Hand-over after my visit to an electronics plant and the robotics lab that supports it. They carry parts to the line by hand. They want a self-driving indoor robot base with a lifting deck, which drives under a cart, picks it up and carries it away. The lab will also bolt its own equipment on top. Expect 150 a year.

**Carts and load**
- The existing carts have 620 mm clear between the legs and their underside 335 mm above the floor. Carried legs must hang at least 15 mm clear, within 5 s.
- Load 100 kg, cart included. Its centre may lie 100 mm from the deck's middle and 300 mm above the deck.
- Lab fixtures use six M8 screws, to the customer's hole drawing.
- The base itself may weigh 150 kg, the limit of their lifting table.

**Driving**
- 1.8 m/s with the deck down, 0.8 m/s with a cart raised. It must turn on the spot in a 1.3 m aisle.
- Dry, level concrete with bumps and hollows up to 4 mm; 10 to 40 °C.
- 12 hours on a charge, moving 60% of the time at about 1 m/s, loaded half the way. Recharge within 5 hours.

**People**
- It must detect people ahead and on both sides, below 200 mm height.
- Emergency stops to ISO 13850, reachable from behind. Status lights visible from every side.
- One person must be able to push a dead robot away.

**Connections**
- 12 V, steady 24 V and battery voltage, 10 A each; three Ethernet and two USB 3.0 ports.

**Money and making**
- Works cost €15,000; tooling €10,000 for the whole product.
- We are a sheet-metal and machining shop. That tooling sum rules out a set of dies, and our deburring tumbler takes small parts only.

The designer's answer:

**What the cart leaves me**

The cart fixes the height. I make the base 314 mm high with the deck down, which leaves 21 mm under the 335 mm cart. A 50 mm stroke takes the deck to 364 mm and the legs 29 mm off the floor. Bumps and hollows can take up 14 mm of that, so a deck 10 mm lower would leave the legs 5 mm instead of 15. A width of 550 mm leaves 35 mm beside each leg.

The sensor decides the body. A safety lidar at each of two opposite corners would see all round, but it doubles the dearest sensor and cuts into two corners. I take one 270° lidar and split the body into two tiers with an open waist between 164 and 201 mm. The lidar hangs upside down from the upper tier, 80 mm behind the nose, and scans through the waist. The tiers join through a wedge-shaped core. Its widest front corner lies 258 mm out and 308 mm behind the lidar, 140° from straight ahead, so the field's edge at 135° passes it. Behind there are only two sonars, so reversing is held to 0.3 m/s.

**Four wheels on a floor that is not flat**

Driven wheels at mid-length would turn in the smallest circle, but they need support at both ends and springs to keep them loaded. I put the drive axle 150 mm behind the middle and two free wheels under the nose. The far corner then sweeps √(175² + 425²) + 100 = 560 mm, a circle of 1.12 m. Swivel castors of 125 mm would each sweep about 200 mm of the nose, so the front gets bought omni wheels, 125 × 60 mm.

Four rigid wheels on a stiff chassis can leave a driven one hanging. Springs are the usual cure. A drive wheel carries about 426 N empty and 748 N laden. To lose no more than half its empty load in a 4 mm hollow, its spring may have 53 N/mm, and the payload then sinks it 6 mm. Over bumps and hollows the cart's legs would then hang 15 − 6 = 9 mm up, which is too little. So both omni wheels share an unsprung rocker, and the chassis stands on three points. A 4 mm bump under one front wheel and another under one drive wheel ask for 4/350 + 4/485 rad = 1.1°. With hollows under the other two wheels it is 2.3°, where a stop at 1.6° would leave a wheel hanging, so the jack screws stop the rocker at 2.5°. There the forks dip 222 × sin 2.5° = 9.7 mm, and their lower edge has 12 mm above the floor plate. The front wheels shift by 91 × sin 2.5° = 4 mm, in notches that leave them 7 mm on each side.

With the load 100 mm forward, the pivot bears about 950 N at rest, and some 30% more in a stop at 1.5 m/s². Its 25 mm pin is S355 steel, welded to the front wall and two posts. At its root it sees 950 N × 79.5 mm / 1,516 mm³ = 50 MPa at rest and 65 MPa in that stop. Fatigue at the root's notch, with the shocks of bumps, must still be worked out. The rocker's hub reaches forward over the computer, so that the front one of its two bushes lies right above the wheels' axis.

**Drives behind the battery**

The wheels are 158 mm, which leaves 3 mm under the waist floor. An in-line planetary head, some 90 mm long, with a 120 mm motor, brake and encoder, would take 210 mm a side. That is all of the 420 mm between the side walls. I fold the train instead: a 400 W, 24 V servo motor drives through 27:77 and 17:73 spur gears, 12.25:1. This leaves 48 mm between the encoders.

At 3,000 rpm the wheel turns at 245 rpm, or 2.03 m/s. Stopping 228 kg at 1.5 m/s² takes 342 N, or 13.5 N m a wheel; the drive gives 15 N m continuously and 39 N m at peak. The heaviest standing wheel load is about 980 N, and its overhang puts 980 × 86.5/54 = 1.6 kN on the outer 6005 bearing, well inside its static rating of about 6.5 kN.

Left and right units are identical, turned over, so the case has a drain in each edge. Cases and lids are milled from 6061, because 300 a year do not repay casting tools from this budget. Gears are hobbed in 16MnCr5 and case-hardened. The TPU tyre is moulded on to its turned hub, and its mould and the extrusion die for the rim round the deck are the main tools I ask for.

**Fifty millimetres of lift in ninety-nine**

Between the upper plate and the deck's carrier there are 99 mm. A scissor with 400 mm arms and its pins 70 mm apart in height would need 1,118 N / 0.178 = 6.3 kN of push to start. Four screws would fit, but they rely on switches to end the stroke. I use two cross shafts with a crank at each end, 25 mm throw, whose cam followers run in slotted yokes under the carrier. Half a turn gives the stroke, and both ends are dead centres.

Payload and deck, about 1,118 N, ask for 28 N m at mid-stroke. A 150 W worm gearmotor and an 18:54 gear pair give 58 N m and take 3 s. A chain couples the shafts. Four 16 mm posts guide the deck in bronze bushes bored 16.5 mm; that play lets the posts splay under load and spread with a warm aluminium carrier. An apron closes the pinch gap, and at full height its lower edge is still 16 mm below the rim's top.

**Frame and skin from our own machines**

The chassis and upper frame are mostly 6 mm S235, laser-cut, with the main walls tabbed into the floor, then welded and powder coated. Carrier, deck and skins are aluminium; the 8 mm deck plate weighs about 7 kg, where steel would weigh nearly 20. The skins are 2 mm 5052, rolled at the corners. They are too long for the tumbler, so the flat blanks are brushed before rolling, and the floor, the waist's floor and the upper plate get the edges that a hand meets broken on the router. Six turned steel inserts give the deck its M8 threads.

**Power, wiring and getting back in**

The battery is a bought 24 V, 60 Ah pack. My budget is 100 W on average, so 12 hours take 1,200 of 1,440 Wh. Charging at 15 A takes 4 hours. Main switchgear sits on a tray behind the battery, above three servo amplifiers on an aluminium spreader. Power runs mostly on the left, signals on the right. Leads between tiers pass inside the core, clear of the scan, and the deck carries no wiring. An LED band runs round the waist's upper edge.

Assembly goes upward: gearboxes and wheels into the welded chassis, motors, amplifiers, rocker, computer, battery, tray, core, upper frame, lift, light band and cover, deck, then skirts. A side skirt comes off after five screws and bares a wheel. Fuses and battery plugs are reached through a panel's opening in the deck. Changing the battery is a workshop job, because deck, upper tier and core come off first. I accept that to keep the pack low and central.

**Against the brief**

- Cart: met before sag, with 35 mm a side, 21 mm above and legs 29 mm up. A leg beside the nose loses most, when the front wheels and the near drive wheel stand in 4 mm hollows, and the far drive wheel and the leg over 4 mm bumps: 4 × 525/437 + 8 × 310/485 + 4 = 14 mm. So 29 − 14 = 15 mm are left, and nothing for sag. Sag under load, and carts whose legs stand farther forward than the nose or farther back than the tail, must still be checked. Whatever they take, the deck must sit higher, and the 21 mm under the cart leave room for a few millimetres. Lift time: met, 3 s at rated speed.
- 100 kg: motor torque is met; frame and guides are to be tested at full load. With the load 100 mm back and the deck up, the base tips at about 2.6 m/s². Drive ramps are held to 1 m/s² in that direction, and the spring brakes alone give about 2.1.
- M8 fixings: six, as asked; their places must still be compared with the customer's hole drawing. Mass: met, 128 kg.
- Speed: met, 2.03 m/s with the deck down and 1 m/s with a cart. Aisle: met by the base itself, 1.12 m; a carried cart may sweep more, so I need its outline from the buyer to work out its circle about the drive axle's middle.
- Floor: met for 4 mm bumps and hollows, even crossed under all four wheels: the rocker then needs 2.3° and has 2.5°. Grip is to be tested: in a 1.5 m/s² stop the lighter drive wheel needs a friction of about 0.46.
- Temperature, 12 hours and recharge: to be tested; the energy and charging sums fit a new pack, with 20 W to spare for equipment on the outlets. The lab must say what it will draw, and the pack's ageing has to be allowed for.
- Detection: met ahead and beside the front half, through a window 172 to 187 mm up, where 200 is the limit; the shadows that a carried cart's legs throw are still to be plotted. Close beside the rear half it is missed: the field's edge leaves the body's side near mid-length and is 395 mm out at the tail. A short-range safety scanner must look out through each side skirt, behind the drive wheel. How closely it sees along the skirt, and past a cart's legs, must be checked. Stopping distances are to be tested.
- Stops: two 40 mm mushrooms at the tail, so reach from behind is met. The yellow ground that ISO 13850 wants behind them isn't in the model yet: the black panel needs a yellow ring at each. They sit only 138 mm up, so a person stoops, and the 0.6 to 1.7 m that ISO 13850 recommends is missed. A port takes a further button on the load. Tall lab equipment must carry one at 0.6 m or more. Under a cart the miss stays open: the height is a recommendation, but nothing on the base may stand above the cart's underside, so the buyer must be asked whether the carts can carry a button for that port.
- Lights all round: met. Pushing it dead: one handle frees both brakes; the force is to be tested.
- Outlets and ports: met, with 10 A each at 12 V, steady 24 V and battery voltage, three Ethernet and two USB 3.0.
- Cost and tooling: not costed; both need quotes against €15,000 and €10,000 before release. No springs, identical drives and no casting dies serve them; the side scanners do not.

The main weakness is that no wheel bears behind the drive axle. About 84 kg on the deck's rear edge tips the empty base, so the deck is no step. Two steel skids, welded under the tail 15 mm off the floor, catch it after about 4°. They hang no lower, because bumps and hollows take up 4 + 4 + 8 × 207/437 = 12 mm.

The model below doesn't have the side scanners or the yellow rings yet, and the release waits for them.

design.py (build123d, millimetres) builds the pieces and their assembly, and ends with product, the parts list, where each made piece names the folder of its shop programs. Its other words: bodies: what moves as one, the first standing still; joins: how the copies of a body hold; joints: a tree, each at 0 in the pose drawn; stops: copies that meet at the end of a range; loops: pins that close a linkage; couples: gears, screws, belts and cables; rolls: how it runs on the floor; cables: drawn only; order: each copy with the way it comes from, and how far; show: about six seconds of the product at work; along: threaded on before the wire is fixed; carries: the load of its use; yearly: how many are made in a year; spec: the ratings, loads, sizes and flows of such a product; drives: what moves each axis; tools: tool points with their payload. Part 1 of 4:

FILE: design.py
"""An indoor mobile robot base with two driven wheels, two omni wheels and a lifting deck."""
import math

from build123d import *


# The nose points to -y and the robot's left side to +x.
SIDES = (1, -1)
UP, DOWN, LEFT, RIGHT, BACK, AHEAD = (0, 0, 1), (0, 0, -1), (1, 0, 0), (-1, 0, 0), (0, 1, 0), (0, -1, 0)
BASE = (Align.CENTER, Align.CENTER, Align.MIN)
HANG = (Align.CENTER, Align.CENTER, Align.MAX)


def both(*points):
    """Each point and its twin on the other side."""
    return [(s * x, *rest) for s in SIDES for x, *rest in points]


def four(x, y):
    return both((x, -y), (x, y))


def circle_of(radius, count, start=0):
    turns = [math.radians(start + 360 * k / count) for k in range(count)]
    return [(radius * math.cos(a), radius * math.sin(a)) for a in turns]


# ---- Body
LENGTH, WIDTH, HEIGHT, CORNER = 750, 550, 314, 100
SKIRT_Z, WAIST_Z, BAND_Z, COVER_Z, RIM_Z = 25, 164, 201, 216, 303
STRAIGHT_X, STRAIGHT_Y = WIDTH / 2 - CORNER, LENGTH / 2 - CORNER
SKIN, SEAM = 2, 0.2  # sheet of skirt and cover, and the gap at its seam
EDGE_BREAK, BRUSH_BREAK = 0.3, 0.2  # on cut edges that a hand meets, by chamfer mill and by brush
RIM_CHAMFER = 10
RIM_W = 13.5  # a rim bent from profile needs 2.5 of room round the moving deck
RIM_SPIGOT, RIM_PLAY, RIM_LEAD_IN, SKIRT_PLAY = 10, 0.8, 1, 1
BAND_ROUND, BAND_GAP = 3, 0.2
BAND_W, BAND_HOLE, BAND_SLEEVE = 32, 9.5, (5.3, 8)  # the cover's screws clamp steel sleeves and leave the acrylic room to grow
BAND_WALL, BAND_FLOOR, BAND_BOSS = 4, 4, 16  # the LEDs shine across its hollow on to a thin opal wall
WINDOW_X, WINDOW_Z, BEZEL_D, BEZEL_BORE = 60, 137, 31, 24
BEZEL_L, BEZEL_FLANGE, PANE_D, PANE_T = 5, 36, 27, 2
TAB_T, TAB_W, TAB_L, TAB_INSET = 4, 30, 31, 23.5  # tabs welded inside skirt and cover
RIM_TAB_W, RIM_TAB_INSET, TAB_PLAY = 24, 8, 0.8
SKIRT_SEAM_Y, SKIRT_GAP = -STRAIGHT_Y, 0.4  # nose and sides come off singly, and meet where the corners run out
SIDE_TABS, NOSE_TABS, CORNER_TABS = (-240, -80, 45, 255), (-100, 100), ((-STRAIGHT_Y, -15), (STRAIGHT_Y, 75))  # y; x; a corner's y and the angle round it
COVER_TABS = ((-230, 0, 230), (-128, 128))  # each between two LEDs
RIM_TABS = ((-190, 190), (-40, 40))
BAY_X, BAY_Y = 160, 359  # half width and back of the open bay in the tail, where a palm reaches the stop buttons

# ---- Deck
DECK_INSET, DECK_T, STROKE = 16, 8, 50
DECK_Z = HEIGHT - DECK_T
INSERT_D, INSERT_FLANGE, INSERT_FLANGE_T, INSERT_PRESS = 17, 21, 4, 0.05
DECK_INSERTS = both((75, -316), (136, -316)) + [(180, 28), (70, 323)]
DECK_PIN_HOLE, DECK_PIN_D = (-171, 269), 6
DECK_SCREWS = four(250, 270) + four(250, 90) + four(172, 350) + [(0, -350), (0, 350)]
DECK_PANEL, DECK_PANEL_AT, DECK_PANEL_ROUND, FINGER_NOTCH = (255, 215), (-13, 190), 25, (24, 22)
DECK_PANEL_GAP, DECK_PANEL_LEDGE, DECK_PANEL_SCREWS = 0.5, 15, both((100, -100))  # it guards the lift, so it opens only with a key
FINGER_REBATE = (10, 5)  # reach and height; the carrier shuts the notch from below
APRON_INSET, APRON_T, APRON_H = DECK_INSET, 2, 58  # flush with the deck's edge, and still inside the rim at full stroke

# ---- Core in the waist
CORE_NOSE, CORE_NECK, CORE_FLANK, CORE_TAIL = (50, -219), (190, 13), (258, 298), (185, 358)
CORE_T, CORE_BEND, BOSS_D = 3, 5, 20
SLOT_FLOOR_Z = WAIST_Z - CORE_T
CORE_OPENING, CORE_OPENING_ROUND = [(65, -110), (169, 60), (208, 60), (208, 268), (180, 296), (180, 327)], 20  # the floor bears on the outer walls and roofs the wheels
SERVICE_X = -223

# ---- Chassis
PLATE, FLOOR_Z, FLOOR_INSET = 6, 31, 8
FLOOR_TOP, UPPER_Z, UPPER_INSET = FLOOR_Z + PLATE, BAND_Z - PLATE, 15
WALL_H = SLOT_FLOOR_Z - FLOOR_TOP
WALL_X, FRONT_Y, MIDDLE_Y, REAR_Y, MIDDLE_H = 210, -200, 82, 329, 88  # inner faces of the walls
FRONT_WALL_X = 250  # it runs on past the side walls, and shields the side pockets from the front wheels
TENON_L, TENON_H, TENON_PLAY = 40, 5, 0.5
SIDE_TENONS, CROSS_TENONS = (-150, -40, 292), (-70, 70)
POST = 25  # square bar
POSTS = both((26, FRONT_Y + POST / 2), (WALL_X - POST / 2, 40), (WALL_X - POST / 2, REAR_Y - POST / 2))
SIDE_WINDOWS, SIDE_WINDOW = [(-140, 139), (-35, 139)], (84, 28)  # cable ways
FRONT_WINDOWS, FRONT_WINDOW = both((66, 122)), (36, 56)
MIDDLE_WINDOWS, MIDDLE_WINDOW = both((60, 85)), (84, 44)
CASE_OPENING = (126, 88, 266)  # inner edge, front and rear of the floor's opening under a gear case
WHEEL_NOTCH = (219, 146)
OMNI_NOTCH = (74, -224)  # width and back; it is open to the nose, so that a wheel rolls out forward
WELL_L, WELL_T = 176, 3
SKID, SKIDS, SKID_Z, SKID_CHAMFER = (36, 40), both((150, 337)), 15, 5  # under the rear wall, and clear of the side skirts' tabs
UPPER_OPENING = (-104, 114, -110, 196)  # its rear end lies over the main fuse and the fuse block
FUSE_WINDOW_AT, FUSE_WINDOW = (4, 252), (202, 60)  # over the feed fuse, and the power board's fuses and rear screws
RISERS, RISER_D = both((52, -183)), 16  # cable ways through the nose of the core
EDGING_T, EDGING_LIP, GROMMET_LIP, WINDOW_ROUND = 1.5, 4, 2.5, 6  # rubber round each cable way, whose size is the clear one
RIB_INSET, RIB_H, SIDE_RIB_L, END_RIB_L, END_RIB_X = 41, 30, 550, 128, 112

# ---- Wheels
AXLE_Y, TRACK, WHEEL_D, WHEEL_W = 150, 485, 158, 40
AXLE_Z = WHEEL_D / 2
HUB_D, HUB_DISH, TYRE_CROWN, TYRE_ROUND = 143, (124, 96), 1.5, 3
HUB_RECESS, KEY_RIB_D, KEY_RIB_W = 132, 146, 20  # a rib round the hub keys the tyre on
OMNI_X, OMNI_Y, OMNI_D, OMNI_W = 175, -287, 125, 60
OMNI_Z = OMNI_D / 2
ROLLERS, ROLLER_D, ROLLER_L, ROW_PITCH = 8, 19, 26, 20
ROLLER_PIN = 4
ROLLER_R = (OMNI_D - ROLLER_D) / 2
FORK_T, FORK_GAP, FORK_Z, FORK_H, FORK_NOSE = 5, 84, 49, 36, 15
BEAM_T, BEAM_TOP, BEAM_KNEE, BEAM_EYE_R, BEAM_ROUND = 12, 110, (92, 104), 35, 6  # the rocker beam dips under the front wall's cable ways and bridges both forks
PIVOT_Z, PIVOT_D, PIVOT_PLAY, PIVOT_FLOAT, PIVOT_ROOT, PIVOT_THREAD = 122, 25, 0.1, 0.5, 1, (8, 15)
ROCKER_BUSH_D, ROCKER_BUSH_L, ROCKER_FLANGE_D, ROCKER_FLANGE_T = 28, 25, 35, 1.5  # wrapped flanged bush to ISO 3547
ROCKER_HUB_D, ROCKER_HUB_L, ROCKER_SPIGOT_D, SPIGOT_PLAY = 42, 90, 38, 0.3
PIVOT_TAIL_D, ROCKER_GAP = 2 * POSTS[0][0] - POST, 3  # the pin's tail lies between the front posts; room between wall and beam
FORK_TOP, FORK_Y = FORK_Z + FORK_H, FRONT_Y - PLATE - ROCKER_GAP
JACK_LUG, JACK_TENON, JACK_Z, JACK_REACH, JACK_L, JACK_GAP = (30, 20), 16, 120, 11, 20, 7.75  # a locked screw in each lug stands over the beam and ends the rocker's swing
ROCKER_SWING = round(math.degrees(math.atan(JACK_GAP / OMNI_X)), 1)
OMNI_AXLE_D, OMNI_HEAD, OMNI_TOMMY = 12, (16, 27), (4, -22)  # the head passes through the outer cheek, and is turned and drawn out by a bar in its cross hole
OMNI_COLLAR, OMNI_TUBE_D, OMNI_TUBE_END = (20, 4), 22.4, 3  # the tube centres itself in the hub's bore
STRAP_Y, STRAP_END, STRAP_W, STRAP_T = 82, 193, 14, 3

# ---- Drive unit: z runs outward along the axle from the side wall's inner face, x back along the gear train
WHEEL_BEARING, LAY_BEARING, LIFT_BEARING = (25, 47, 12, 32), (12, 28, 8, 17.1), (20, 42, 12, 27)  # 6005, 6001, 6004: bore, outside, width, inner ring
FAST_MODULE, MOTOR_TEETH, LAY_GEAR_TEETH = 1, 27, 77
SLOW_MODULE, LAY_TEETH, WHEEL_GEAR_TEETH = 1.25, 17, 73
BACKLASH, SLIP, BEARING_FIT, END_FLOAT, LEAD_IN = 0.08, 0.04, 0.01, 0.2, 0.5
PRESS = {16: 0.03, 28: 0.045, 30: 0.045}  # interference by diameter
PINION_FIT = 0.01  # the motors' shafts are h6, and slide into the pinions' H7 bores
DRIVE_RATIO = LAY_GEAR_TEETH / MOTOR_TEETH * WHEEL_GEAR_TEETH / LAY_TEETH
LAY_U = SLOW_MODULE * (LAY_TEETH + WHEEL_GEAR_TEETH) / 2
MOTOR_U = LAY_U + FAST_MODULE * (MOTOR_TEETH + LAY_GEAR_TEETH) / 2
CASE_OUTLINE, CASE_ROUND = [(-59, 54), (66, 54), (112, 41), (151, 41)], 12
CASE_DEPTH, ROOM_DEPTH, GASKET_T, LID_T, SNOUT_D, SNOUT_L = 47.5, 35.5, 0.5, 18, 62, 15
LID_Z = -CASE_DEPTH - GASKET_T
GEAR_ROOMS, ROOM_ROUND = [(0, 48.5), (LAY_U, 42), (MOTOR_U, 17)], 6
CASE_SCREWS = [(u, s * 28) for u in (-50, 112) for s in SIDES]
LID_SCREWS = [(u, s * v) for u, v in ((-46, 43), (32, 46), (86, 41)) for s in SIDES] + [(135, 0)]
PLUG_D, PLUG_L, PLUG_Z = 8, 10, -24  # a drain in each edge, since the unit is turned over for the other side
FILLER_WAY = 12  # the filler lies on the motor's axis, behind this hole in the side wall
DOWELS, DOWEL_D, DOWEL_L = [(-52, 14), (130, -24)], 5, 16
DOWEL_SEAT, DOWEL_SLOT_L = (DOWEL_D + 0.02, DOWEL_L / 2 + 2), 6  # in the lid, width and depth: a hole for the first dowel and a slot for the second
SEAL, SEAL_WEB = (30, 42, 7), 38  # radial shaft seal to DIN 3760, form AS
SLEEVE_RING, SLEEVE_GLAND = (25, 1.5), (27.3, 2.1)  # O-ring that seals the sleeve to the shaft, and its recess: 22% squeezed, 72% full
OUTER_BEARING_Z, GEAR_SEAT_D, WHEEL_GEAR_Z, WHEEL_GEAR_W = -6, 30, -30, 16
COLLAR_D, COLLAR_END, ABUTMENT_D = 34, -9, 31.5  # shoulders of the gear and of the outer bearing; a 6005 wants 28.2 or more
HUB_WEB = (20, 44)
WHEEL_Z = TRACK / 2 - WALL_X
LAY_PINION_Z, LAY_SEAT_D, LAY_SHOULDER, LAY_GEAR_W = -35, 16, 15.5, 12
MOTOR_PINION_Z, MOTOR_PINION_W = -62, 28
MOTOR_Z = LID_Z - LID_T
MOTOR_FLANGE, MOTOR_PILOT, MOTOR_PILOT_H, MOTOR_CIRCLE, MOTOR_SHAFT_D, MOTOR_SHAFT_L = 80, 70, 3, 90, 14, 30  # the standard 80 servo frame
MOTOR_FLANGE_T, MOTOR_D, MOTOR_L, MOTOR_JOURNAL, PINION_WAY = 8, 76, 72, 18, 32
MOTOR_RING, MOTOR_GLAND = (34, 2), 1.5  # O-ring on the face of the motor's pilot, and the height it is squeezed to
BRAKE_D, BRAKE_L, BRAKE_SCREWS, RELEASE_R = 72, 30, circle_of(30, 4, 45), 44
ENCODER_D, ENCODER_L, ENCODER_SCREWS = 36, 18, both((23, 0))
END_WASHER = (36, 4)
PINION_WASHER = (20, 3)  # clamps a pinion against its shaft's shoulder
CENTRE_THREADS = {12: (4, 10), 14: (5, 12.5)}  # DIN 332 DS by shaft: thread and depth
KEYS = {8: (2, 2, 1.2, 1), 12: (4, 4, 2.5, 1.8), 14: (5, 5, 3, 2.3), 16: (5, 5, 3, 2.3), 20: (6, 6, 3.5, 2.8), 25: (8, 7, 4, 3.3), 30: (8, 7, 4, 3.3)}  # DIN 6885 by shaft: width, height, depth in shaft and hub
WHEEL_KEY, WHEEL_GEAR_KEY, LAY_KEY, MOTOR_KEY, BRAKE_KEY = (31.5, 20), (-22, 14), (-41, 10), (-50, 20), (-7.5, 10)  # middle and length

# ---- Lift: z runs outward along a cross shaft from its middle, x away from the crank pin
THROW = STROKE / 2
CHAIN_PITCH, CHAIN_ROLLER, CHAIN_INSIDE, CHAIN_PLATE = 9.525, 6.35, 5.72, 8.2  # ISO 606 06B-1
SPROCKET_TEETH, SPROCKET_D, SPROCKET_T, CHAIN_SPAN = 20, 65, 5.3, 44  # this span leaves the front frame screws clear of the shaft
SPROCKET_R = CHAIN_PITCH / 2 / math.sin(math.pi / SPROCKET_TEETH)
SPROCKET_SHOULDER = 50  # ISO 606 allows 50.7 under the plates of 20 teeth
LIFT_Y, LIFT_Z = CHAIN_SPAN * CHAIN_PITCH / 2, 248
LIFT_BAR, LIFT_SEAT_D, LIFT_SEAT_X, LIFT_BEARING_X, CRANK_X = 28, 25, 118, 150, 179  # the hubs' seat is also the shoulder of a 6004, which wants 23.2 or more
LIFT_HUB_D, LIFT_HUB_L, LIFT_SET_Z, LIFT_SPACER_D = 46, 28, 22, 26
LIFT_MODULE, LIFT_PINION_TEETH, LIFT_GEAR_TEETH, LIFT_GEAR_W, WORM_RATIO = 1.5, 18, 54, 15, 100
CRANK_T, CRANK_HUB, CRANK_END = 15, 19, 12
CRANK_FACE = CRANK_X + CRANK_T
LIFT_HUB_KEY, CRANK_KEY, LIFT_PINION_KEY = (LIFT_SEAT_X + 15, 22), (CRANK_X + 7, 12), (22, 14)
FOLLOWER_D, FOLLOWER_W, FOLLOWER_STUD, FOLLOWER_STUD_L = 22, 12, 10, 23  # KR22
YOKE_T, YOKE_L, YOKE_JAW, YOKE_SLOT_PLAY, YOKE_SCREWS, YOKE_WINDOW = 12, 96, 9, 0.6, (-28, 28), (40, 30)
YOKE_SLOT_END, YOKE_LEAD_IN = THROW + FOLLOWER_D / 2 + 2, 3
YOKE_TANG, YOKE_TANG_PLAY = (8, 5), 0.4  # stops in a notch of the carrier when the screws' holes are in line
FLAG, FLAG_Z = (16, 10), 226  # a finger on the yoke, which each end sensor sees at its own end of the stroke only
YOKE_X = CRANK_FACE + 1
BLOCK_T, BLOCK_L, BLOCK_FOOT, BLOCK_R, BLOCK_ROUND, BLOCK_SCREWS, BLOCK_X, BLOCK_BORE = 20, 100, 12.5, 28, 7, (-41, 41), 148, 36
BLOCK_HOLE, BLOCK_WASHER = 8, (6.4, 12, 1.6)  # the rear blocks shift to set the gears' backlash, the front ones to tension the chain
GEARMOTOR_X, GEARMOTOR_W, GEARMOTOR_SIDE, GEARMOTOR_HOLES, GEARMOTOR_PILOT, GEARMOTOR_SHAFT_D = -103, 56, 76, 27, 34, 12
GEARMOTOR_Y = LIFT_Y - LIFT_MODULE * (LIFT_PINION_TEETH + LIFT_GEAR_TEETH) / 2
MOUNT_T, MOUNT_FOOT, MOUNT_SCREWS = 5, 44, [(-138, GEARMOTOR_Y + s * 27) for s in SIDES]
GUIDES, GUIDE_D, GUIDE_L = four(170, 288), 16, 85
HOUSING_D, HOUSING_FLANGE, HOUSING_PILOT, HOUSING_BORE, HOUSING_SCREWS = 30, (56, 8), (24, 4), 18, circle_of(21, 4, 45)
HOUSING_PLAY, TOOL_HOLE_D = 1, 8  # the housings are centred on the posts with shim foil and tightened through holes in the carrier
BUSH_D, BUSH_L, BUSH_PLAY, BUSH_PRESS = 20, 30, 0.5, 0.07  # the play lets the posts splay under a laden deck and spread with a warm carrier
SEAT_T, SEAT_SQUEEZE = 4, 0.5  # the deck lands on its rubber seats before the cranks reach their lower dead centre
CARRIER_Z = DECK_Z - PLATE
HOUSING_H = CARRIER_Z - BAND_Z - SEAT_T + SEAT_SQUEEZE
CARRIER_WINDOWS = [(0, -115, 290, 280), (0, DECK_PANEL_AT[1], 290, DECK_PANEL[1] - 2 * DECK_PANEL_LEDGE), *both((198, -88, 70, 144), (198, 88, 70, 144))]  # the deck panel lies on the ends of the second, and the yokes go in through the last four
LIFT_SENSOR_Y, LIFT_SENSOR_Z = YOKE_L / 2 + 10 - LIFT_Y, (FLAG_Z, FLAG_Z + STROKE)  # on both sides, so each end of the stroke has two channels

# ---- Sensors and electrics
LIDAR_Y = -295
LIDAR_SIDE, LIDAR_TOP, LIDAR_HOLES = 80, 260, four(28, 18)
LIDAR_PROFILE = [(38, 166), (38, 168), (34, 172), (33, 172), (19.5, 187), (19.5, 191), (36, 191), (39, 197), (39, BAND_Z + 1)]
SHEET = 2  # brackets
LIDAR_BRACKET, LIDAR_FEET = (48, 76, 56), four(66, 18)  # half width, end of the foot, breadth
CAMERA_Y, CAMERA_SCREWS = -338, both((30, WINDOW_Z))
CAMERA_BRACKET, CAMERA_FEET = (92, 120, 46), both((110, 124), (110, 150))
BATTERY, BATTERY_Y = (340, 240, 118), -50
PAD_D, PAD_T, PAD_SQUEEZE, PAD_X = 30, 3, 0.5, 150  # four pads on the floor press the battery up against its clamps
BATTERY_STOP, BATTERY_LEAD_IN, BATTERY_STOP_X, BATTERY_PLAY = (10, 28, 10), (5, 14), 120, 1
BATTERY_Z = FLOOR_TOP + PAD_T - PAD_SQUEEZE
CLAMP_H = BATTERY_Z + BATTERY[2] - FLOOR_TOP
CLAMP_Y, CLAMP_W, CLAMP_END, CLAMP_SCREW_X = (-110, -5), 30, 200, 189
COMPUTER, COMPUTER_Y, COMPUTER_SCREWS = (200, 96, 58), -274, four(108, 30)
SPREADER, SPREADER_Y = (216, 112, 8), 152
AMPLIFIER, AMPLIFIER_X, AMPLIFIER_SCREWS = (68, 106, 32), (72, -72, 0), [(0, -47), (0, 47)]
TRAY, TRAY_Y, PILLAR_H, PILLARS = (400, 190, 4), 189, 100, both((118, 102), (118, 206))
TRAY_Z = FLOOR_TOP + PILLAR_H
TRAY_TOP = TRAY_Z + TRAY[2]
TRAY_WINDOW_AT, TRAY_WINDOW = (-5, 142), (78, 22)
FUSE_AT, FUSE_SCREWS = (50, 112), both((39, 0))
CONTACTORS, CONTACTOR_SCREWS = [(176, 218), (176, 138)], [(0, -31), (0, 31)]
FUSE_BLOCK_AT, FUSE_BLOCK_SCREWS = (84, 144), both((36, 0))  # like every fuse, under the deck panel
FEED_FUSE_AT, FEED_FUSE_SCREWS = (-62, 249), [(0, -29), (0, 29)]
BUS_BAR_AT, BUS_BAR_SCREWS = (-50, 112), both((29, 0))  # minus
IMU_AT, IMU_SCREWS = (-76, 150), both((17, 0))
BOARD_T, STANDOFF_H = 1.6, 8
POWER_BOARD, POWER_BOARD_AT, POWER_BOARD_HOLES = (140, 110), (30, 218), four(65, 50)
INTERFACE_BOARD, INTERFACE_BOARD_AT, INTERFACE_BOARD_HOLES = (90, 80), (-150, 154), four(40, 35)
POWER_PLUGS = {"plus": (54, 44), "minus": (54, 16), "raw outlet": (36, 6), "computer": (20, 6), "24 V converter": (-22, 6), "12 V converter": (-34, 6), "safety converter": (-46, 6), "safety": (-56, -18),
               "precharge": (48, -44), "left fan": (34, -44), "power button": (6, -44), "right fan": (-22, -44), "switch": (-36, -44), "interface": (-50, -44)}
INTERFACE_PLUGS = {"computer": (0, -32), "lights back": (14, -32), "battery": (28, -32), "inertial unit": (38, -8), "supply": (38, 12),
                   "right sonar": (-28, 32), "sounder": (-14, 32), "light port": (14, 32), "left sonar": (28, 32), "lights out": (-38, 14)}
LED_W, LED_Z, LED_SPACER, LED_PITCH = 14, 210, 2, 32
SIDE_LEDS_EACH, SIDE_LED_L, SIDE_LED_Y, SIDE_LED_HOLES = 8, 250, (-134, 134), (-96, 0, 96)
END_LEDS_EACH, END_LED_L, END_LED_HOLES = 10, 314, (-128, -64, 64, 128)  # it bridges the gap between two ribs
CORNER_LEDS_EACH, CORNER_LED_RADII, CORNER_LED_END, CORNER_LED_SPACER = 5, (55, 71), 3, 6  # it lies flat, with LEDs that shine sideways, and leaves the antennas their view
CORNER_LED_HOLES = [circle_of(61, 1, angle)[0] for angle in (27, 63)]
CORNER_LED_PLUG_R, CORNER_LED_PLUG_ANGLE = 60, 13
POCKET_Z, CONVERTER_Y, CONVERTER, CONVERTER_SCREWS = 82, (-140, -35), (100, 70, 34), (-44, 44)
RAIL_L, RAIL_Y, SAFETY_Y, SWITCH_Y, SAFETY_CONVERTER_Y = 250, -70, -127, -40, 34  # top-hat rail 35 x 7.5 to EN 60715
REAR_FACE = REAR_Y + PLATE
FAN, FAN_T, FILTER_T, FANS, FAN_SCREWS = 60, 25, 4, both((120, 74)), four(25, 25)
SONAR_X, SONAR_Y, SONAR_D, SONAR_L = (130, -130), 364, 18, 54
PANEL_Y, PANEL_Z, PANEL, PANEL_SCREWS = 356, 99, (BAY_X, 186, 120), both((174, 54), (174, 144))
PANEL_HOLE, REAR_WINDOW, REAR_WINDOW_Z = 22.5, (172, 104), 101  # holes for 22 mm devices to IEC 60947-5-1
PORT_ROWS = TOP_ROW, MIDDLE_ROW, LOW_ROW = 132, 99, 66
ETHERNET_PORTS, USB_PORTS, SIGNAL_PORTS = [(-42, z) for z in PORT_ROWS], [(-72, MIDDLE_ROW), (-72, LOW_ROW)], [(0, LOW_ROW), (42, LOW_ROW)]
POWER_PORTS, CHARGE_PORT, ISOLATOR_AT, RELEASE_AT = [(42, TOP_ROW), (72, MIDDLE_ROW), (72, LOW_ROW)], (42, MIDDLE_ROW), (0, TOP_ROW), (0, MIDDLE_ROW)
STOPS, STOP_D, STOP_H, STOP_WAY = both((108, 138)), 40, LENGTH / 2 - PANEL_Y, 26  # mushrooms to ISO 13850, whose crowns lie in the plane of the tail
PORTS = [*ETHERNET_PORTS, *USB_PORTS, *SIGNAL_PORTS, *POWER_PORTS, CHARGE_PORT]
PANEL_DEVICES = [*PORTS, *STOPS, RELEASE_AT]
BUTTON_Z = (WAIST_Z + UPPER_Z) / 2
BUTTON_X, SOUNDER_X = (25, -25), -75
ANTENNAS = both((212, -292))

# ---- Screws: pitch, clearance hole, cap head, button head, key
PITCH = {3: 0.5, 4: 0.7, 5: 0.8, 6: 1, 8: 1.25}
CLEAR = {3: 3.4, 4: 4.5, 5: 5.5, 6: 6.6, 8: 9}
CAP_HEAD = {3: 5.5, 4: 7, 5: 8.5, 6: 10, 8: 13}
BUTTON_HEAD = {3: 5.7, 4: 7.6, 5: 9.5, 6: 10.5, 8: 14}
HEX_KEY = {3: 2.5, 4: 3, 5: 4, 6: 5, 8: 6}
SUNK_HEAD = 2.24


# ---------------------------------------------------------------- Features that many pieces share
def at(x, y, z, z_dir=UP, x_dir=None):
    """A place whose z points along z_dir; x lies along the robot's x or y unless given."""
    return Plane((x, y, z), x_dir=x_dir or (BACK if z_dir[0] else LEFT), z_dir=z_dir).location


def plan(inset, mode=Mode.ADD):
    """The body's outline, set in by inset."""
    return RectangleRounded(WIDTH - 2 * inset, LENGTH - 2 * inset, CORNER - inset, mode=mode)


def edge_places(spots, inset, z):
    """Places along the sides and the ends, each with its x pointing inward."""
    along_sides, along_ends = spots
    return [at(s * (WIDTH / 2 - inset), y, z, UP, (-s, 0, 0)) for s in SIDES for y in along_sides] + [at(x, s * (LENGTH / 2 - inset), z, UP, (0, -s, 0)) for s in SIDES for x in along_ends]


def edge_points(spots, inset):
    return [(p.position.X, p.position.Y) for p in edge_places(spots, inset, 0)]


def skirt_places(inset, z):
    """The places of the skirt's straight tabs, sides before nose, and those of its corner tabs."""
    straight = edge_places((SIDE_TABS, ()), inset, z) + [at(x, inset - LENGTH / 2, z, UP, BACK) for x in NOSE_TABS]
    ways = [(s, y, polar(1, math.radians(angle))) for s in SIDES for y, angle in CORNER_TABS]
    return straight, [at(s * (STRAIGHT_X + (CORNER - inset) * way.X), y + (CORNER - inset) * way.Y, z, UP, (-s * way.X, -way.Y, 0)) for s, y, way in ways]


def bay():
    """Cuts a plate back to the tail's bay, in the open sketch."""
    windows([(0, LENGTH / 2)], (2 * (BAY_X + SKIN + SKIRT_PLAY), LENGTH - 2 * BAY_Y), 1)


def shifted(origins, points):
    return [(a + x, b + y) for a, b in origins for x, y in points]


def holes(points, d):
    """Round holes in the open sketch."""
    with Locations(*points):
        Circle(d / 2, mode=Mode.SUBTRACT)


def windows(points, size, radius=WINDOW_ROUND):
    with Locations(*points):
        RectangleRounded(*size, radius, mode=Mode.SUBTRACT)


def edged(size, by=EDGING_T):
    """Size and corner radius of a window that is larger all round."""
    return [side + 2 * by for side in size], WINDOW_ROUND + by


def tapped(places, d, depth):
    """Blind threads that start at each place and run down its z, with the core hole three pitches deeper."""
    with Locations(*places):
        Cylinder(d / 2, depth, align=HANG, mode=Mode.SUBTRACT)
        Cylinder(core_drill(d) / 2, depth + 3 * PITCH[d], align=HANG, mode=Mode.SUBTRACT)


def core_drill(d):
    return round(d - PITCH[d] + 0.01, 1)


def polygon(points):
    return Face(Wire.make_polygon([(x, y, 0) for x, y in points]))


def outline(points, radius=0):
    """A face through points, with rounded corners, looking up."""
    face = polygon(points)
    face = face if face.normal_at().Z > 0 else polygon(points[::-1])
    return face.fillet_2d(radius, face.vertices()) if radius else face


def symmetric(half):
    return half + [(-x, y) for x, y in reversed(half)]


def turned(points):
    """The half section through (diameter, z) points, to be revolved about z."""
    return Face(Wire.make_polygon([(d / 2, 0, z) for d, z in points]))


def folded(points, t, radius):
    """The section of a bent strip: one face runs through points, the metal lies to its left, radius is inside each bend."""
    line = [Vector(*p) for p in points]
    ways = [(b - a).normalized() for a, b in zip(line, line[1:])]
    pairs = list(zip([ways[0], *ways], [*ways, ways[-1]]))
    other = [p + Vector(0, 0, 1).cross(a + b) * (t / (1 + a.dot(b))) for p, (a, b) in zip(line, pairs)]
    face = outline([(p.X, p.Y) for p in line + other[::-1]])
    for p, q, (a, b) in list(zip(line, other, pairs))[1:-1]:
        inner, outer = (q, p) if a.cross(b).Z > 0 else (p, q)
        for corner, r in ((outer, radius + t), (inner, radius)):
            face = face.fillet_2d(r, [face.vertices().sort_by_distance(corner)[0]])
    return face


def hat(half, end, height, t):
    """A top-hat section: its feet lie on y = 0, and it is 2 x half wide and height high inside."""
    return folded([(-end, 0), (-half, 0), (-half, height), (half, height), (half, 0), (end, 0)], t, t)


def polar(r, angle):
    return Vector(r * math.cos(angle), r * math.sin(angle))


def gear_face(module, teeth):
    """Involute teeth of 20 degrees, the first on +x."""
    pitch = module * teeth / 2
    base, root, tip = pitch * math.cos(math.radians(20)), pitch - 1.25 * module, pitch + module

    def roll(r):
        angle = math.acos(min(base / r, 1))
        return math.tan(angle) - angle

    def half(r):
        return (math.pi * module / 2 - BACKLASH) / (2 * pitch) + roll(pitch) - roll(r)

    start, step, edges = max(base, root), 2 * math.pi / teeth, []
    for k in range(teeth):
        middle = k * step
        for s in SIDES:
            edges.append(Edge.make_three_point_arc(*(polar(r, middle + s * half(r)) for r in (start, pitch, tip))))
            if root < base:
                edges.append(Edge.make_line(*(polar(r, middle + s * half(base)) for r in (root, base))))
        edges.append(Edge.make_three_point_arc(*(polar(tip, middle + s * half(tip)) for s in (-1, 0, 1))))
        edges.append(Edge.make_three_point_arc(*(polar(root, middle + a) for a in (half(start), step / 2, step - half(start)))))
    face = Face(Wire(edges))
    return face if face.normal_at().Z > 0 else -face


def keyed_bore(d, z0, z1):
    """A chamfered bore with its keyway on +x."""
    width, _, _, depth = KEYS[d]
    revolve(turned([(0, z0), (d + 2 * LEAD_IN, z0), (d, z0 + LEAD_IN), (d, z1 - LEAD_IN), (d + 2 * LEAD_IN, z1), (0, z1)]), Axis.Z, mode=Mode.SUBTRACT)
    with Locations((0, 0, z0)):
        Box(d / 2 + depth, width, z1 - z0, align=(Align.MIN, Align.CENTER, Align.MIN), mode=Mode.SUBTRACT)


def key_place(d, middle):
    """The floor of a shaft's keyway on +x."""
    return at(d / 2 - KEYS[d][2], 0, middle, LEFT, UP)


def key_top(d):
    """The back of a seated key, from the shaft's axis."""
    return d / 2 - KEYS[d][2] + KEYS[d][1]


def key_seat(d, middle, length):
    width, height = KEYS[d][:2]
    with BuildSketch(Plane(key_place(d, middle))) as slot:
        SlotOverall(length, width)
    extrude(slot.sketch, height, mode=Mode.SUBTRACT)


def block(size, x=0, y=0, z=0, mode=Mode.ADD):
    """A box that stands on the given point."""
    with Locations((x, y, z)):
        Box(*size, align=BASE, mode=mode)


def rod(d, z0, z1, points=((0, 0),), mode=Mode.ADD):
    with Locations(*[(x, y, z0) for x, y in points]):
        Cylinder(d / 2, z1 - z0, align=BASE, mode=mode)


def hexagon(across, z0, z1, mode=Mode.ADD):
    with BuildSketch(Plane.XY.offset(z0)) as flats:
        RegularPolygon(across / 2, 6, major_radius=False)
    extrude(flats.sketch, z1 - z0, mode=mode)


def sleeve_section(bore, outside, length, edge=0.3):
    return [(bore + 2 * edge, 0), (outside - 2 * edge, 0), (outside, edge), (outside, length - edge), (outside - 2 * edge, length), (bore + 2 * edge, length), (bore, length - edge), (bore, edge)]


def sleeve(bore, outside, length):
    with BuildPart() as piece:
        revolve(turned(sleeve_section(bore, outside, length)), Axis.Z)
    return piece.part


# ---------------------------------------------------------------- Skin
SKIRT_HOLES = [(p.position.X, p.position.Y) for places in skirt_places(TAB_INSET, 0) for p in places]


def brushed(blank):
    with BuildPart() as skin:
        add(blank)
        cut_faces = [f for f in skin.faces() if f.area < SKIN * sum(e.length for e in f.edges()) / 2 + 0.1]
        chamfer({e for f in cut_faces for e in f.edges() if e.length > 1.5 * SKIN}, BRUSH_BREAK)
    return skin.part


def skirt_blank():
    """The nose with its two corners."""
    with BuildPart() as skirt:
        with BuildSketch():
            plan(0)
            plan(SKIN, Mode.SUBTRACT)
            with Locations((0, SKIRT_SEAM_Y)):
                Rectangle(2 * WIDTH, LENGTH, align=(Align.CENTER, Align.MIN), mode=Mode.SUBTRACT)
        extrude(amount=WAIST_Z - SKIRT_Z)
        with BuildSketch(Plane.XZ.offset(LENGTH / 2)):
            with Locations(*both((WINDOW_X, WINDOW_Z - SKIRT_Z))):
                Circle(BEZEL_D / 2)
        extrude(amount=-SKIN, mode=Mode.SUBTRACT)
    return skirt.part


def make_skirt():
    return brushed(skirt_blank())


def side_skirt_blank():
    """The left side and its tail corner, turned in at the bay; upside down it is the right one."""
    with BuildPart() as skirt:
        with BuildSketch():
            plan(0)
            plan(SKIN, Mode.SUBTRACT)
            with Locations((BAY_X + 3 * SKIN, SKIRT_SEAM_Y + SKIRT_GAP)):
                Rectangle(WIDTH, LENGTH, align=Align.MIN, mode=Mode.INTERSECT)
            add(folded([(BAY_X + 3 * SKIN, LENGTH / 2), (BAY_X, LENGTH / 2), (BAY_X, BAY_Y + SKIRT_PLAY)], SKIN, SKIN))
        extrude(amount=WAIST_Z - SKIRT_Z)
    return skirt.part


def make_side_skirt():
    return brushed(side_skirt_blank())


def wrap(inset, t, height):
    """A strip rolled round the body's outline, with its seam at the nose."""
    with BuildPart() as strip:
        with BuildSketch():
            plan(inset)
            plan(inset + t, Mode.SUBTRACT)
            with Locations((0, inset - LENGTH / 2)):
                Rectangle(SEAM, 4 * t, mode=Mode.SUBTRACT)
        extrude(amount=height)
    return strip.part


def upper_cover_blank():
    return wrap(0, SKIN, RIM_Z - COVER_Z)


def make_upper_cover():
    return brushed(upper_cover_blank())


def tab(length, width, hole_at, screw, curved=False):
    with BuildPart() as piece:
        with BuildSketch() as blank:
            Rectangle(length, width, align=(Align.MIN, Align.CENTER))
            fillet(blank.vertices().group_by(Axis.X)[-1], 3)
            holes([(hole_at - SKIN, 0)], screw + TAB_PLAY)
            if curved:
                with Locations((CORNER - SKIN, 0)):
                    Circle(CORNER - SKIN, mode=Mode.INTERSECT)
        extrude(amount=TAB_T)
    return piece.part


def make_cover_tab():
    return tab(TAB_L, TAB_W, TAB_INSET, 5)


def make_corner_tab():
    return tab(TAB_L, TAB_W, TAB_INSET, 5, curved=True)


def make_rim_tab():
    return tab(RIM_W - SKIN, RIM_TAB_W, RIM_TAB_INSET, 4)


RIM_H = HEIGHT - RIM_Z
RIM_SECTION = [(0, 0), (SKIN + RIM_PLAY, 0), (SKIN + RIM_PLAY, -RIM_SPIGOT), (RIM_W, -RIM_SPIGOT), (RIM_W, RIM_H - RIM_LEAD_IN), (RIM_W - RIM_LEAD_IN, RIM_H), (RIM_CHAMFER, RIM_H), (0, RIM_H - RIM_CHAMFER)]  # inset, height


def make_rim():
    with BuildPart() as rim:
        with BuildSketch(Plane.XY.offset(-RIM_SPIGOT)):
            plan(SKIN + RIM_PLAY)
        extrude(amount=RIM_SPIGOT)
        with BuildSketch():
            plan(0)
        extrude(amount=RIM_H)
        chamfer(rim.edges().group_by(Axis.Z)[-1], RIM_CHAMFER)
        with BuildSketch():
            plan(RIM_W)
        extrude(amount=RIM_H, both=True, mode=Mode.SUBTRACT)
        chamfer(rim.faces().sort_by(Axis.Z)[-1].inner_wires()[0].edges(), RIM_LEAD_IN)
        block((SEAM, 4 * RIM_W, 2 * RIM_H), 0, -LENGTH / 2, -RIM_H, Mode.SUBTRACT)
        tapped([at(x, y, -RIM_SPIGOT, DOWN) for x, y in edge_points(RIM_TABS, RIM_TAB_INSET)], 4, 10)
    return rim.part


def band_face(straight, width):
    """A straight along x with its outer edge on y = 0, and the corner that follows it."""
    with BuildSketch() as strip:
        with Locations((straight / 2, CORNER)):
            Circle(CORNER)
            Circle(CORNER - width, mode=Mode.SUBTRACT)
            Rectangle(CORNER, CORNER, align=(Align.MIN, Align.MAX), mode=Mode.INTERSECT)
        with Locations((straight / 2, 0)):
            Rectangle(straight - BAND_GAP, width, align=(Align.MAX, Align.MIN))
    return strip.sketch


def band(straight, screws):
    """One length of the light band: a floor, the wall that glows, and a boss under each of the cover's tabs."""
    height, bosses = COVER_Z - BAND_Z, [(x, TAB_INSET) for x in screws]
    with BuildPart() as length:
        extrude(band_face(straight, BAND_W), BAND_FLOOR)
        extrude(band_face(straight, BAND_WALL), height)
        rod(BAND_BOSS, 0, height, bosses)
        rod(BAND_HOLE, 0, height, bosses, Mode.SUBTRACT)
        lower = length.edges().group_by(Axis.Z)[0]
        fillet([e for e in lower if abs(e.center().Y) < 0.01 or e.geom_type == GeomType.CIRCLE and e.radius > CORNER - 1], BAND_ROUND)
    return length.part


def make_side_band():
    return band(2 * STRAIGHT_Y, COVER_TABS[0])


def make_end_band():
    return band(2 * STRAIGHT_X, COVER_TABS[1])


BEZEL_SECTION = [(BEZEL_BORE + 1, 0), (BEZEL_D - 0.2, 0), (BEZEL_D - 0.2, SKIN), (BEZEL_FLANGE, SKIN), (BEZEL_FLANGE, BEZEL_L), (PANE_D + 0.2, BEZEL_L), (PANE_D + 0.2, BEZEL_L - PANE_T), (BEZEL_BORE, BEZEL_L - PANE_T), (BEZEL_BORE, 0.5)]


def make_bezel():
    with BuildPart() as bezel:
        revolve(turned(BEZEL_SECTION), Axis.Z)
    return bezel.part


DECK_FIXINGS = DECK_SCREWS + shifted([DECK_PANEL_AT], DECK_PANEL_SCREWS)


def finger_rebate():
    """Under the deck panel's front edge, for the fingertip."""
    with BuildSketch() as rebate:
        with Locations((0, -DECK_PANEL[1] / 2)):
            RectangleRounded(FINGER_NOTCH[0], 2 * FINGER_REBATE[0], WINDOW_ROUND)
    return rebate.sketch


def deck_opening():
    with BuildSketch() as opening:
        with Locations(DECK_PANEL_AT):
            RectangleRounded(*[side + 2 * DECK_PANEL_GAP for side in DECK_PANEL], DECK_PANEL_ROUND + DECK_PANEL_GAP)
            with Locations((0, -DECK_PANEL[1] / 2)):
                SlotOverall(2 * FINGER_NOTCH[1], FINGER_NOTCH[0], rotation=90)
    return opening.sketch


def make_deck_panel():
    """Lies flush in the deck, and is lifted by a finger in the notch ahead of it."""
    with BuildPart() as panel:
        with BuildSketch():
            RectangleRounded(*DECK_PANEL, DECK_PANEL_ROUND)
        extrude(amount=DECK_T)
        chamfer(panel.edges().group_by(Axis.Z)[-1], LEAD_IN)
        extrude(finger_rebate(), FINGER_REBATE[1], mode=Mode.SUBTRACT)
        with Locations(*[(x, y, DECK_T) for x, y in DECK_PANEL_SCREWS]):
            CounterSinkHole(CLEAR[4] / 2, 4 * SUNK_HEAD / 2, counter_sink_angle=90)
    return panel.part


def make_deck():
    with BuildPart() as deck:
        with BuildSketch():
            plan(DECK_INSET)
            add(deck_opening(), mode=Mode.SUBTRACT)
        extrude(amount=DECK_T)
        chamfer(deck.faces().sort_by(Axis.Z)[-1].outer_wire().edges(), LEAD_IN)
        chamfer(deck.faces().sort_by(Axis.Z)[-1].inner_wires()[0].edges(), EDGE_BREAK)
        chamfer(deck.faces().sort_by(Axis.Z)[0].edges(), EDGE_BREAK)
        rod(INSERT_D, 0, DECK_T, DECK_INSERTS, Mode.SUBTRACT)
        rod(DECK_PIN_D, 0, DECK_T, [DECK_PIN_HOLE], Mode.SUBTRACT)
        with Locations(*[(x, y, DECK_T) for x, y in DECK_SCREWS]):
            CounterSinkHole(CLEAR[4] / 2, 4 * SUNK_HEAD / 2, counter_sink_angle=90)
    return deck.part


INSERT_SECTION = [(8, -INSERT_FLANGE_T), (INSERT_FLANGE, -INSERT_FLANGE_T), (INSERT_FLANGE, 0), (INSERT_D + INSERT_PRESS, 0), (INSERT_D + INSERT_PRESS, DECK_T - LEAD_IN), (INSERT_D - 2 * LEAD_IN, DECK_T), (8, DECK_T)]


def make_deck_insert():
    """Takes an M8 payload screw."""
    with BuildPart() as insert:
        revolve(turned(INSERT_SECTION), Axis.Z)
    return insert.part


# ---------------------------------------------------------------- Chassis
CLAMP_SCREWS = [(s * CLAMP_SCREW_X, y) for s in SIDES for y in CLAMP_Y]
AMPLIFIER_HOLES = shifted([(x, SPREADER_Y) for x in AMPLIFIER_X], AMPLIFIER_SCREWS)
COMPUTER_HOLES = shifted([(0, COMPUTER_Y)], COMPUTER_SCREWS)

POCKET_HOLES = [(y + dy, POCKET_Z) for y in CONVERTER_Y for dy in CONVERTER_SCREWS]


def floor_blank():
    inner, front, rear = CASE_OPENING
    slot = (PLATE + TENON_PLAY, TENON_L + TENON_PLAY)
    with BuildPart() as floor:
        with BuildSketch():
            plan(FLOOR_INSET)
            bay()
            windows(both((WHEEL_NOTCH[0] + 50, AXLE_Y)), (100, WHEEL_NOTCH[1]))
            windows(both((OMNI_X, -LENGTH / 2)), (OMNI_NOTCH[0], LENGTH + 2 * OMNI_NOTCH[1]))
            windows(both(((inner + WALL_X + 0.5) / 2, (front + rear) / 2)), (WALL_X + 0.5 - inner, rear - front), 0.5)
            with Locations(*both(*[(WALL_X + PLATE / 2, y) for y in SIDE_TENONS])):
                Rectangle(*slot, mode=Mode.SUBTRACT)
            with Locations(*[(x, y + PLATE / 2) for x in CROSS_TENONS for y in (FRONT_Y - PLATE, MIDDLE_Y, REAR_Y)]):
                Rectangle(*slot[::-1], mode=Mode.SUBTRACT)
            holes(AMPLIFIER_HOLES + COMPUTER_HOLES, 4)
            holes(SKIRT_HOLES + PILLARS, 5)
            holes(CLAMP_SCREWS + [(0, STRAP_Y)], 6)
        extrude(amount=PLATE)
    return floor.part


def make_floor_plate():
    with BuildPart() as floor:
        add(floor_blank())
        chamfer(floor.faces().sort_by(Axis.Z)[0].edges(), EDGE_BREAK)
        chamfer(floor.faces().sort_by(Axis.Z)[-1].outer_wire().edges(), EDGE_BREAK)
    return floor.part


def wall_blank(start, end, height, tenons):
    """A wall's outline in the open sketch, with y as the height above the ground."""
    with Locations((start, FLOOR_TOP)):
        Rectangle(end - start, height, align=(Align.MIN, Align.MIN))
    with Locations(*[(x, FLOOR_TOP) for x in tenons]):
        Rectangle(TENON_L, TENON_H, align=(Align.CENTER, Align.MAX))


def make_side_wall():
    with BuildPart() as wall:
        with BuildSketch():
            wall_blank(FRONT_Y, REAR_FACE, WALL_H, SIDE_TENONS)
            holes([(AXLE_Y, AXLE_Z)], SNOUT_D + 0.3)
            holes(shifted([(AXLE_Y, AXLE_Z)], CASE_SCREWS), CLEAR[8])
            holes([(AXLE_Y + MOTOR_U, AXLE_Z)], FILLER_WAY)
            holes(POCKET_HOLES, 4)
            windows(SIDE_WINDOWS, *edged(SIDE_WINDOW))
        extrude(amount=PLATE)
    return wall.part


def make_front_wall():
    with BuildPart() as wall:
        with BuildSketch():
            wall_blank(-FRONT_WALL_X, FRONT_WALL_X, WALL_H, CROSS_TENONS)
            windows(FRONT_WINDOWS, *edged(FRONT_WINDOW))
            holes([(0, PIVOT_Z)], PIVOT_TAIL_D + SPIGOT_PLAY)
            with Locations(*both((OMNI_X, JACK_Z + PLATE / 2))):
                Rectangle(JACK_TENON + TENON_PLAY, PLATE + TENON_PLAY, mode=Mode.SUBTRACT)
            holes(CAMERA_FEET, 4)
        extrude(amount=PLATE)
    return wall.part


def make_jack_lug():
    """Its root lies on y = 0 against the front wall, and its tenon in the wall's slot."""
    with BuildPart() as lug:
        with BuildSketch() as blank:
            Rectangle(*JACK_LUG, align=(Align.CENTER, Align.MAX))
            fillet(blank.vertices().group_by(Axis.Y)[0], 5)
            Rectangle(JACK_TENON, TENON_H, align=(Align.CENTER, Align.MIN))
            holes([(0, -JACK_REACH)], 6)
        extrude(amount=PLATE)
    return lug.part


def make_middle_wall():
    with BuildPart() as wall:
        with BuildSketch():
            wall_blank(-WALL_X, WALL_X, MIDDLE_H, CROSS_TENONS)
            windows(MIDDLE_WINDOWS, *edged(MIDDLE_WINDOW))
            windows([(0, FLOOR_TOP)], (16, 20))  # lets the tap through the floor, for the drain strap
        extrude(amount=PLATE)
    return wall.part


def make_rear_wall():
    with BuildPart() as wall:
        with BuildSketch():
            wall_blank(-WALL_X, WALL_X, WALL_H, CROSS_TENONS)
            windows([(0, REAR_WINDOW_Z)], REAR_WINDOW)
            holes(FANS, FAN - 6)
            holes(shifted(FANS, FAN_SCREWS) + PANEL_SCREWS, 4)
            holes(STOPS, STOP_WAY)
        extrude(amount=PLATE)
    return wall.part


def make_well_wall():
    """Shuts a wheel's well at one end, and bears the slot floor under the core's flank."""
    with BuildPart() as wall:
        with BuildSketch():
            Rectangle(WIDTH / 2 - FLOOR_INSET - WALL_X - PLATE, WALL_H, align=(Align.MIN, Align.MIN))
        extrude(amount=WELL_T)
    return wall.part


def make_skid():
    """Catches the base when it tips back over its drive wheels."""
    with BuildPart() as skid:
        Box(*SKID, FLOOR_Z - SKID_Z, align=BASE)
        chamfer(skid.edges().group_by(Axis.Z)[0], SKID_CHAMFER)
    return skid.part


def make_post():
    with BuildPart() as post:
        Box(POST, POST, WALL_H, align=BASE)
        tapped([(0, 0, WALL_H)], 8, 20)
    return post.part


def slot_floor_blank():
    with BuildPart() as floor:
        with BuildSketch():
            plan(SKIN + SKIRT_PLAY)
            bay()
            add(outline(symmetric(CORE_OPENING), CORE_OPENING_ROUND), mode=Mode.SUBTRACT)
            holes(POSTS, CLEAR[8])
            holes(RISERS, RISER_D + 2 * EDGING_T)
        extrude(amount=CORE_T)
    return floor.part


def make_slot_floor():
    with BuildPart() as floor:
        add(slot_floor_blank())
        chamfer([edge for edge in floor.faces().filter_by(Plane.XY).edges() if not edge.is_closed], EDGE_BREAK)
    return floor.part


def make_core_front():
    """The wedge that leaves the lidar its field, with a shoulder at each side."""
    half = [CORE_NOSE, CORE_NECK, (CORE_FLANK[0], CORE_NECK[1])]
    with BuildPart() as wall:
        extrude(folded([(-x, y) for x, y in reversed(half)] + half, CORE_T, CORE_BEND), UPPER_Z - WAIST_Z)
        with Locations(at(SERVICE_X, CORE_NECK[1], BUTTON_Z - WAIST_Z, AHEAD)):
            Hole(PANEL_HOLE / 2, CORE_T)
    return wall.part


def make_core_rear():
    half = [(CORE_FLANK[0], CORE_NECK[1] + CORE_T), CORE_FLANK, CORE_TAIL]
    with BuildPart() as wall:
        extrude(folded(symmetric(half), CORE_T, CORE_BEND), UPPER_Z - WAIST_Z)
        for places, d in (((*BUTTON_X, SOUNDER_X), PANEL_HOLE), (SONAR_X, SONAR_D + 0.5)):
            with Locations(*[at(x, CORE_TAIL[1], BUTTON_Z - WAIST_Z, BACK) for x in places]):
                Hole(d / 2, CORE_T)
    return wall.part


CORE_BOSS = (CLEAR[8], BOSS_D, UPPER_Z - WAIST_Z)


def make_core_boss():
    return sleeve(*CORE_BOSS)


BLOCK_HOLES = [(s * (BLOCK_X + BLOCK_T / 2), y + dy) for y in (LIFT_Y, -LIFT_Y) for s in SIDES for dy in BLOCK_SCREWS]
LIDAR_FOOT_HOLES = shifted([(0, LIDAR_Y)], LIDAR_FEET)
CORNERS = [Pos(s * STRAIGHT_X, t * STRAIGHT_Y, BAND_Z) * Rot(0, 0, 90 * k) for k, (s, t) in enumerate(((1, 1), (-1, 1), (-1, -1), (1, -1)))]  # each corner's arc runs from its x to its y
CORNER_LED_FIXINGS = [corner * Pos(x, y, 0) for corner in CORNERS for x, y in CORNER_LED_HOLES]


def upper_plate_blank():
    x0, x1, y0, y1 = UPPER_OPENING
    with BuildPart() as plate:
        with BuildSketch():
            plan(UPPER_INSET)
            windows([((x0 + x1) / 2, (y0 + y1) / 2)], (x1 - x0, y1 - y0))
            windows([FUSE_WINDOW_AT], FUSE_WINDOW)
            holes(RISERS, RISER_D + 2 * EDGING_T)
            holes([(0, LIDAR_Y)], LIDAR_SIDE)
            holes(POSTS, CLEAR[8])
            holes(GUIDES, HOUSING_PILOT[0] + HOUSING_PLAY)
            holes([(p.position.X, p.position.Y) for p in CORNER_LED_FIXINGS], 3)
            holes(LIDAR_FOOT_HOLES, 4)
            holes(edge_points(COVER_TABS, TAB_INSET) + shifted(GUIDES, HOUSING_SCREWS), 5)
            holes(BLOCK_HOLES + MOUNT_SCREWS, 6)
        extrude(amount=PLATE)
    return plate.part


def make_upper_plate():
    with BuildPart() as plate:
        add(upper_plate_blank())
        chamfer(plate.faces().sort_by(Axis.Z)[0].outer_wire().edges(), EDGE_BREAK)
    return plate.part


def make_side_rib():
    """Stiffens the overhang, and carries two LED boards and, in its ear, the lift's end sensors."""
    with BuildPart() as rib:
        with BuildSketch() as blank:
            Rectangle(SIDE_RIB_L, RIB_H, align=(Align.CENTER, Align.MIN))
            with Locations((LIFT_SENSOR_Y, 0)):
                Rectangle(28, LIFT_SENSOR_Z[1] + 10 - BAND_Z, align=(Align.CENTER, Align.MIN))
            fillet([v for v in blank.vertices() if v.Y > 1], 5)
            holes([(LIFT_SENSOR_Y, z - BAND_Z) for z in LIFT_SENSOR_Z], 8.5)
            holes([(y + dy, LED_Z - BAND_Z) for y in SIDE_LED_Y for dy in SIDE_LED_HOLES], 3)
        extrude(amount=PLATE)
    return rib.part


def make_end_rib():
    """Turned end for end, it is the other one of its pair."""
    with BuildPart() as rib:
        with BuildSketch() as blank:
            Rectangle(END_RIB_L, RIB_H, align=(Align.CENTER, Align.MIN))
            fillet(blank.vertices().group_by(Axis.Y)[-1], 5)
            holes([(x - END_RIB_X, LED_Z - BAND_Z) for x in END_LED_HOLES if x > 0], 3)
        extrude(amount=PLATE)
    return rib.part


# ---------------------------------------------------------------- Drive unit
CASE_FACE = outline(CASE_OUTLINE + [(u, -v) for u, v in reversed(CASE_OUTLINE)], CASE_ROUND)
ROOM_FLOOR = ROOM_DEPTH - CASE_DEPTH
SEAT_RELIEF = 1.5  # behind a bearing, so that only its outer ring bears


def gear_room():
    with BuildSketch() as room:
        for u, radius in GEAR_ROOMS:
            with Locations((u, 0)):
                Circle(radius)
        fillet([v for v in room.vertices() if abs(v.Y) > 1], ROOM_ROUND)
    return room.sketch


def seat(place, d, depth):
    """A bore with a lead-in, from the place down its z."""
    revolve(place * turned([(0, 0), (d + 2 * LEAD_IN, 0), (d, -LEAD_IN), (d, -depth), (0, -depth)]), Axis(place), mode=Mode.SUBTRACT)


PLUGS = [*(at(LAY_U, s * CASE_OUTLINE[0][1], PLUG_Z, (0, s, 0)) for s in SIDES), at(MOTOR_U, 0, 0)]
PLUG_DEPTH = CASE_OUTLINE[0][1] - GEAR_ROOMS[1][1] + 1


def make_gear_case():
    """Runs a third full of semi-fluid gear grease, NLGI 00, about 70 ml."""
    with BuildPart() as case:
        extrude(CASE_FACE, -CASE_DEPTH)
        rod(SNOUT_D, 0, SNOUT_L)
        chamfer(case.edges().sort_by(Axis.Z)[-1], LEAD_IN)
        extrude(Pos(0, 0, -CASE_DEPTH) * gear_room(), ROOM_DEPTH, mode=Mode.SUBTRACT)
        rod(SEAL_WEB, ROOM_FLOOR, SNOUT_L, mode=Mode.SUBTRACT)
        seat(at(0, 0, ROOM_FLOOR, DOWN), WHEEL_BEARING[1], OUTER_BEARING_Z + WHEEL_BEARING[2] - ROOM_FLOOR)
        seat(at(0, 0, SNOUT_L), SEAL[1], SEAL[2])
        seat(at(LAY_U, 0, ROOM_FLOOR, DOWN), LAY_BEARING[1], LAY_BEARING[2])
        rod(LAY_BEARING[1] - 5, ROOM_FLOOR, ROOM_FLOOR + LAY_BEARING[2] + SEAT_RELIEF, [(LAY_U, 0)], Mode.SUBTRACT)
        tapped([(u, v, 0) for u, v in CASE_SCREWS], 8, 17)
        tapped([at(u, v, -CASE_DEPTH, DOWN) for u, v in LID_SCREWS], 5, 12)
        rod(DOWEL_D, -CASE_DEPTH, -CASE_DEPTH + DOWEL_L / 2, DOWELS, Mode.SUBTRACT)
        with Locations(*PLUGS):
            Cylinder(PLUG_D / 2, PLUG_DEPTH, align=HANG, mode=Mode.SUBTRACT)
    return case.part


def make_lid_gasket():
    """Of oil-proof gasket paper."""
    with BuildPart() as gasket:
        with BuildSketch():
            add(CASE_FACE)
            add(gear_room(), mode=Mode.SUBTRACT)
            holes(LID_SCREWS + DOWELS, CLEAR[5])
        extrude(amount=GASKET_T)
    return gasket.part


MOTOR_SCREWS = circle_of(MOTOR_CIRCLE / 2, 4, 45)
LID_COUNTERBORE, PILOT_DEPTH = (10, 9), MOTOR_PILOT_H + 0.5
RING_SEAT = (MOTOR_RING[0] + 2 * MOTOR_RING[1], MOTOR_PILOT_H + MOTOR_GLAND)


def dowel_slot():
    """Points at the first dowel, so it clocks the lid and leaves the distance between the two free."""
    (u0, v0), (u1, v1) = DOWELS
    with BuildSketch() as slot:
        with Locations((u1, v1)):
            SlotOverall(DOWEL_SLOT_L, DOWEL_SEAT[0], rotation=math.degrees(math.atan2(v1 - v0, u1 - u0)))
    return slot.sketch


def make_gear_lid():
    """Its joint face lies on z = 0."""
    with BuildPart() as lid:
        extrude(CASE_FACE, -LID_T)
        chamfer(lid.faces().filter_by(Plane.XY).edges(), EDGE_BREAK)
        for u, (_, outside, width, _) in ((0, WHEEL_BEARING), (LAY_U, LAY_BEARING)):
            seat(at(u, 0, 0), outside, width + END_FLOAT)
            rod(outside - 5, -width - END_FLOAT - SEAT_RELIEF, 0, [(u, 0)], Mode.SUBTRACT)
        rod(PINION_WAY, -LID_T, 0, [(MOTOR_U, 0)], Mode.SUBTRACT)
        seat(at(MOTOR_U, 0, -LID_T, DOWN), MOTOR_PILOT, PILOT_DEPTH)
        rod(RING_SEAT[0], -LID_T, RING_SEAT[1] - LID_T, [(MOTOR_U, 0)], Mode.SUBTRACT)
        tapped([at(u, v, -LID_T, DOWN) for u, v in shifted([(MOTOR_U, 0)], MOTOR_SCREWS)], 5, 14)
        with Locations(*[at(u, v, -LID_T, DOWN) for u, v in LID_SCREWS]):
            CounterBoreHole(CLEAR[5] / 2, LID_COUNTERBORE[0] / 2, LID_COUNTERBORE[1], LID_T)
        rod(DOWEL_SEAT[0], -DOWEL_SEAT[1], 0, DOWELS[:1], Mode.SUBTRACT)
        extrude(dowel_slot(), -DOWEL_SEAT[1], mode=Mode.SUBTRACT)
    return lid.part
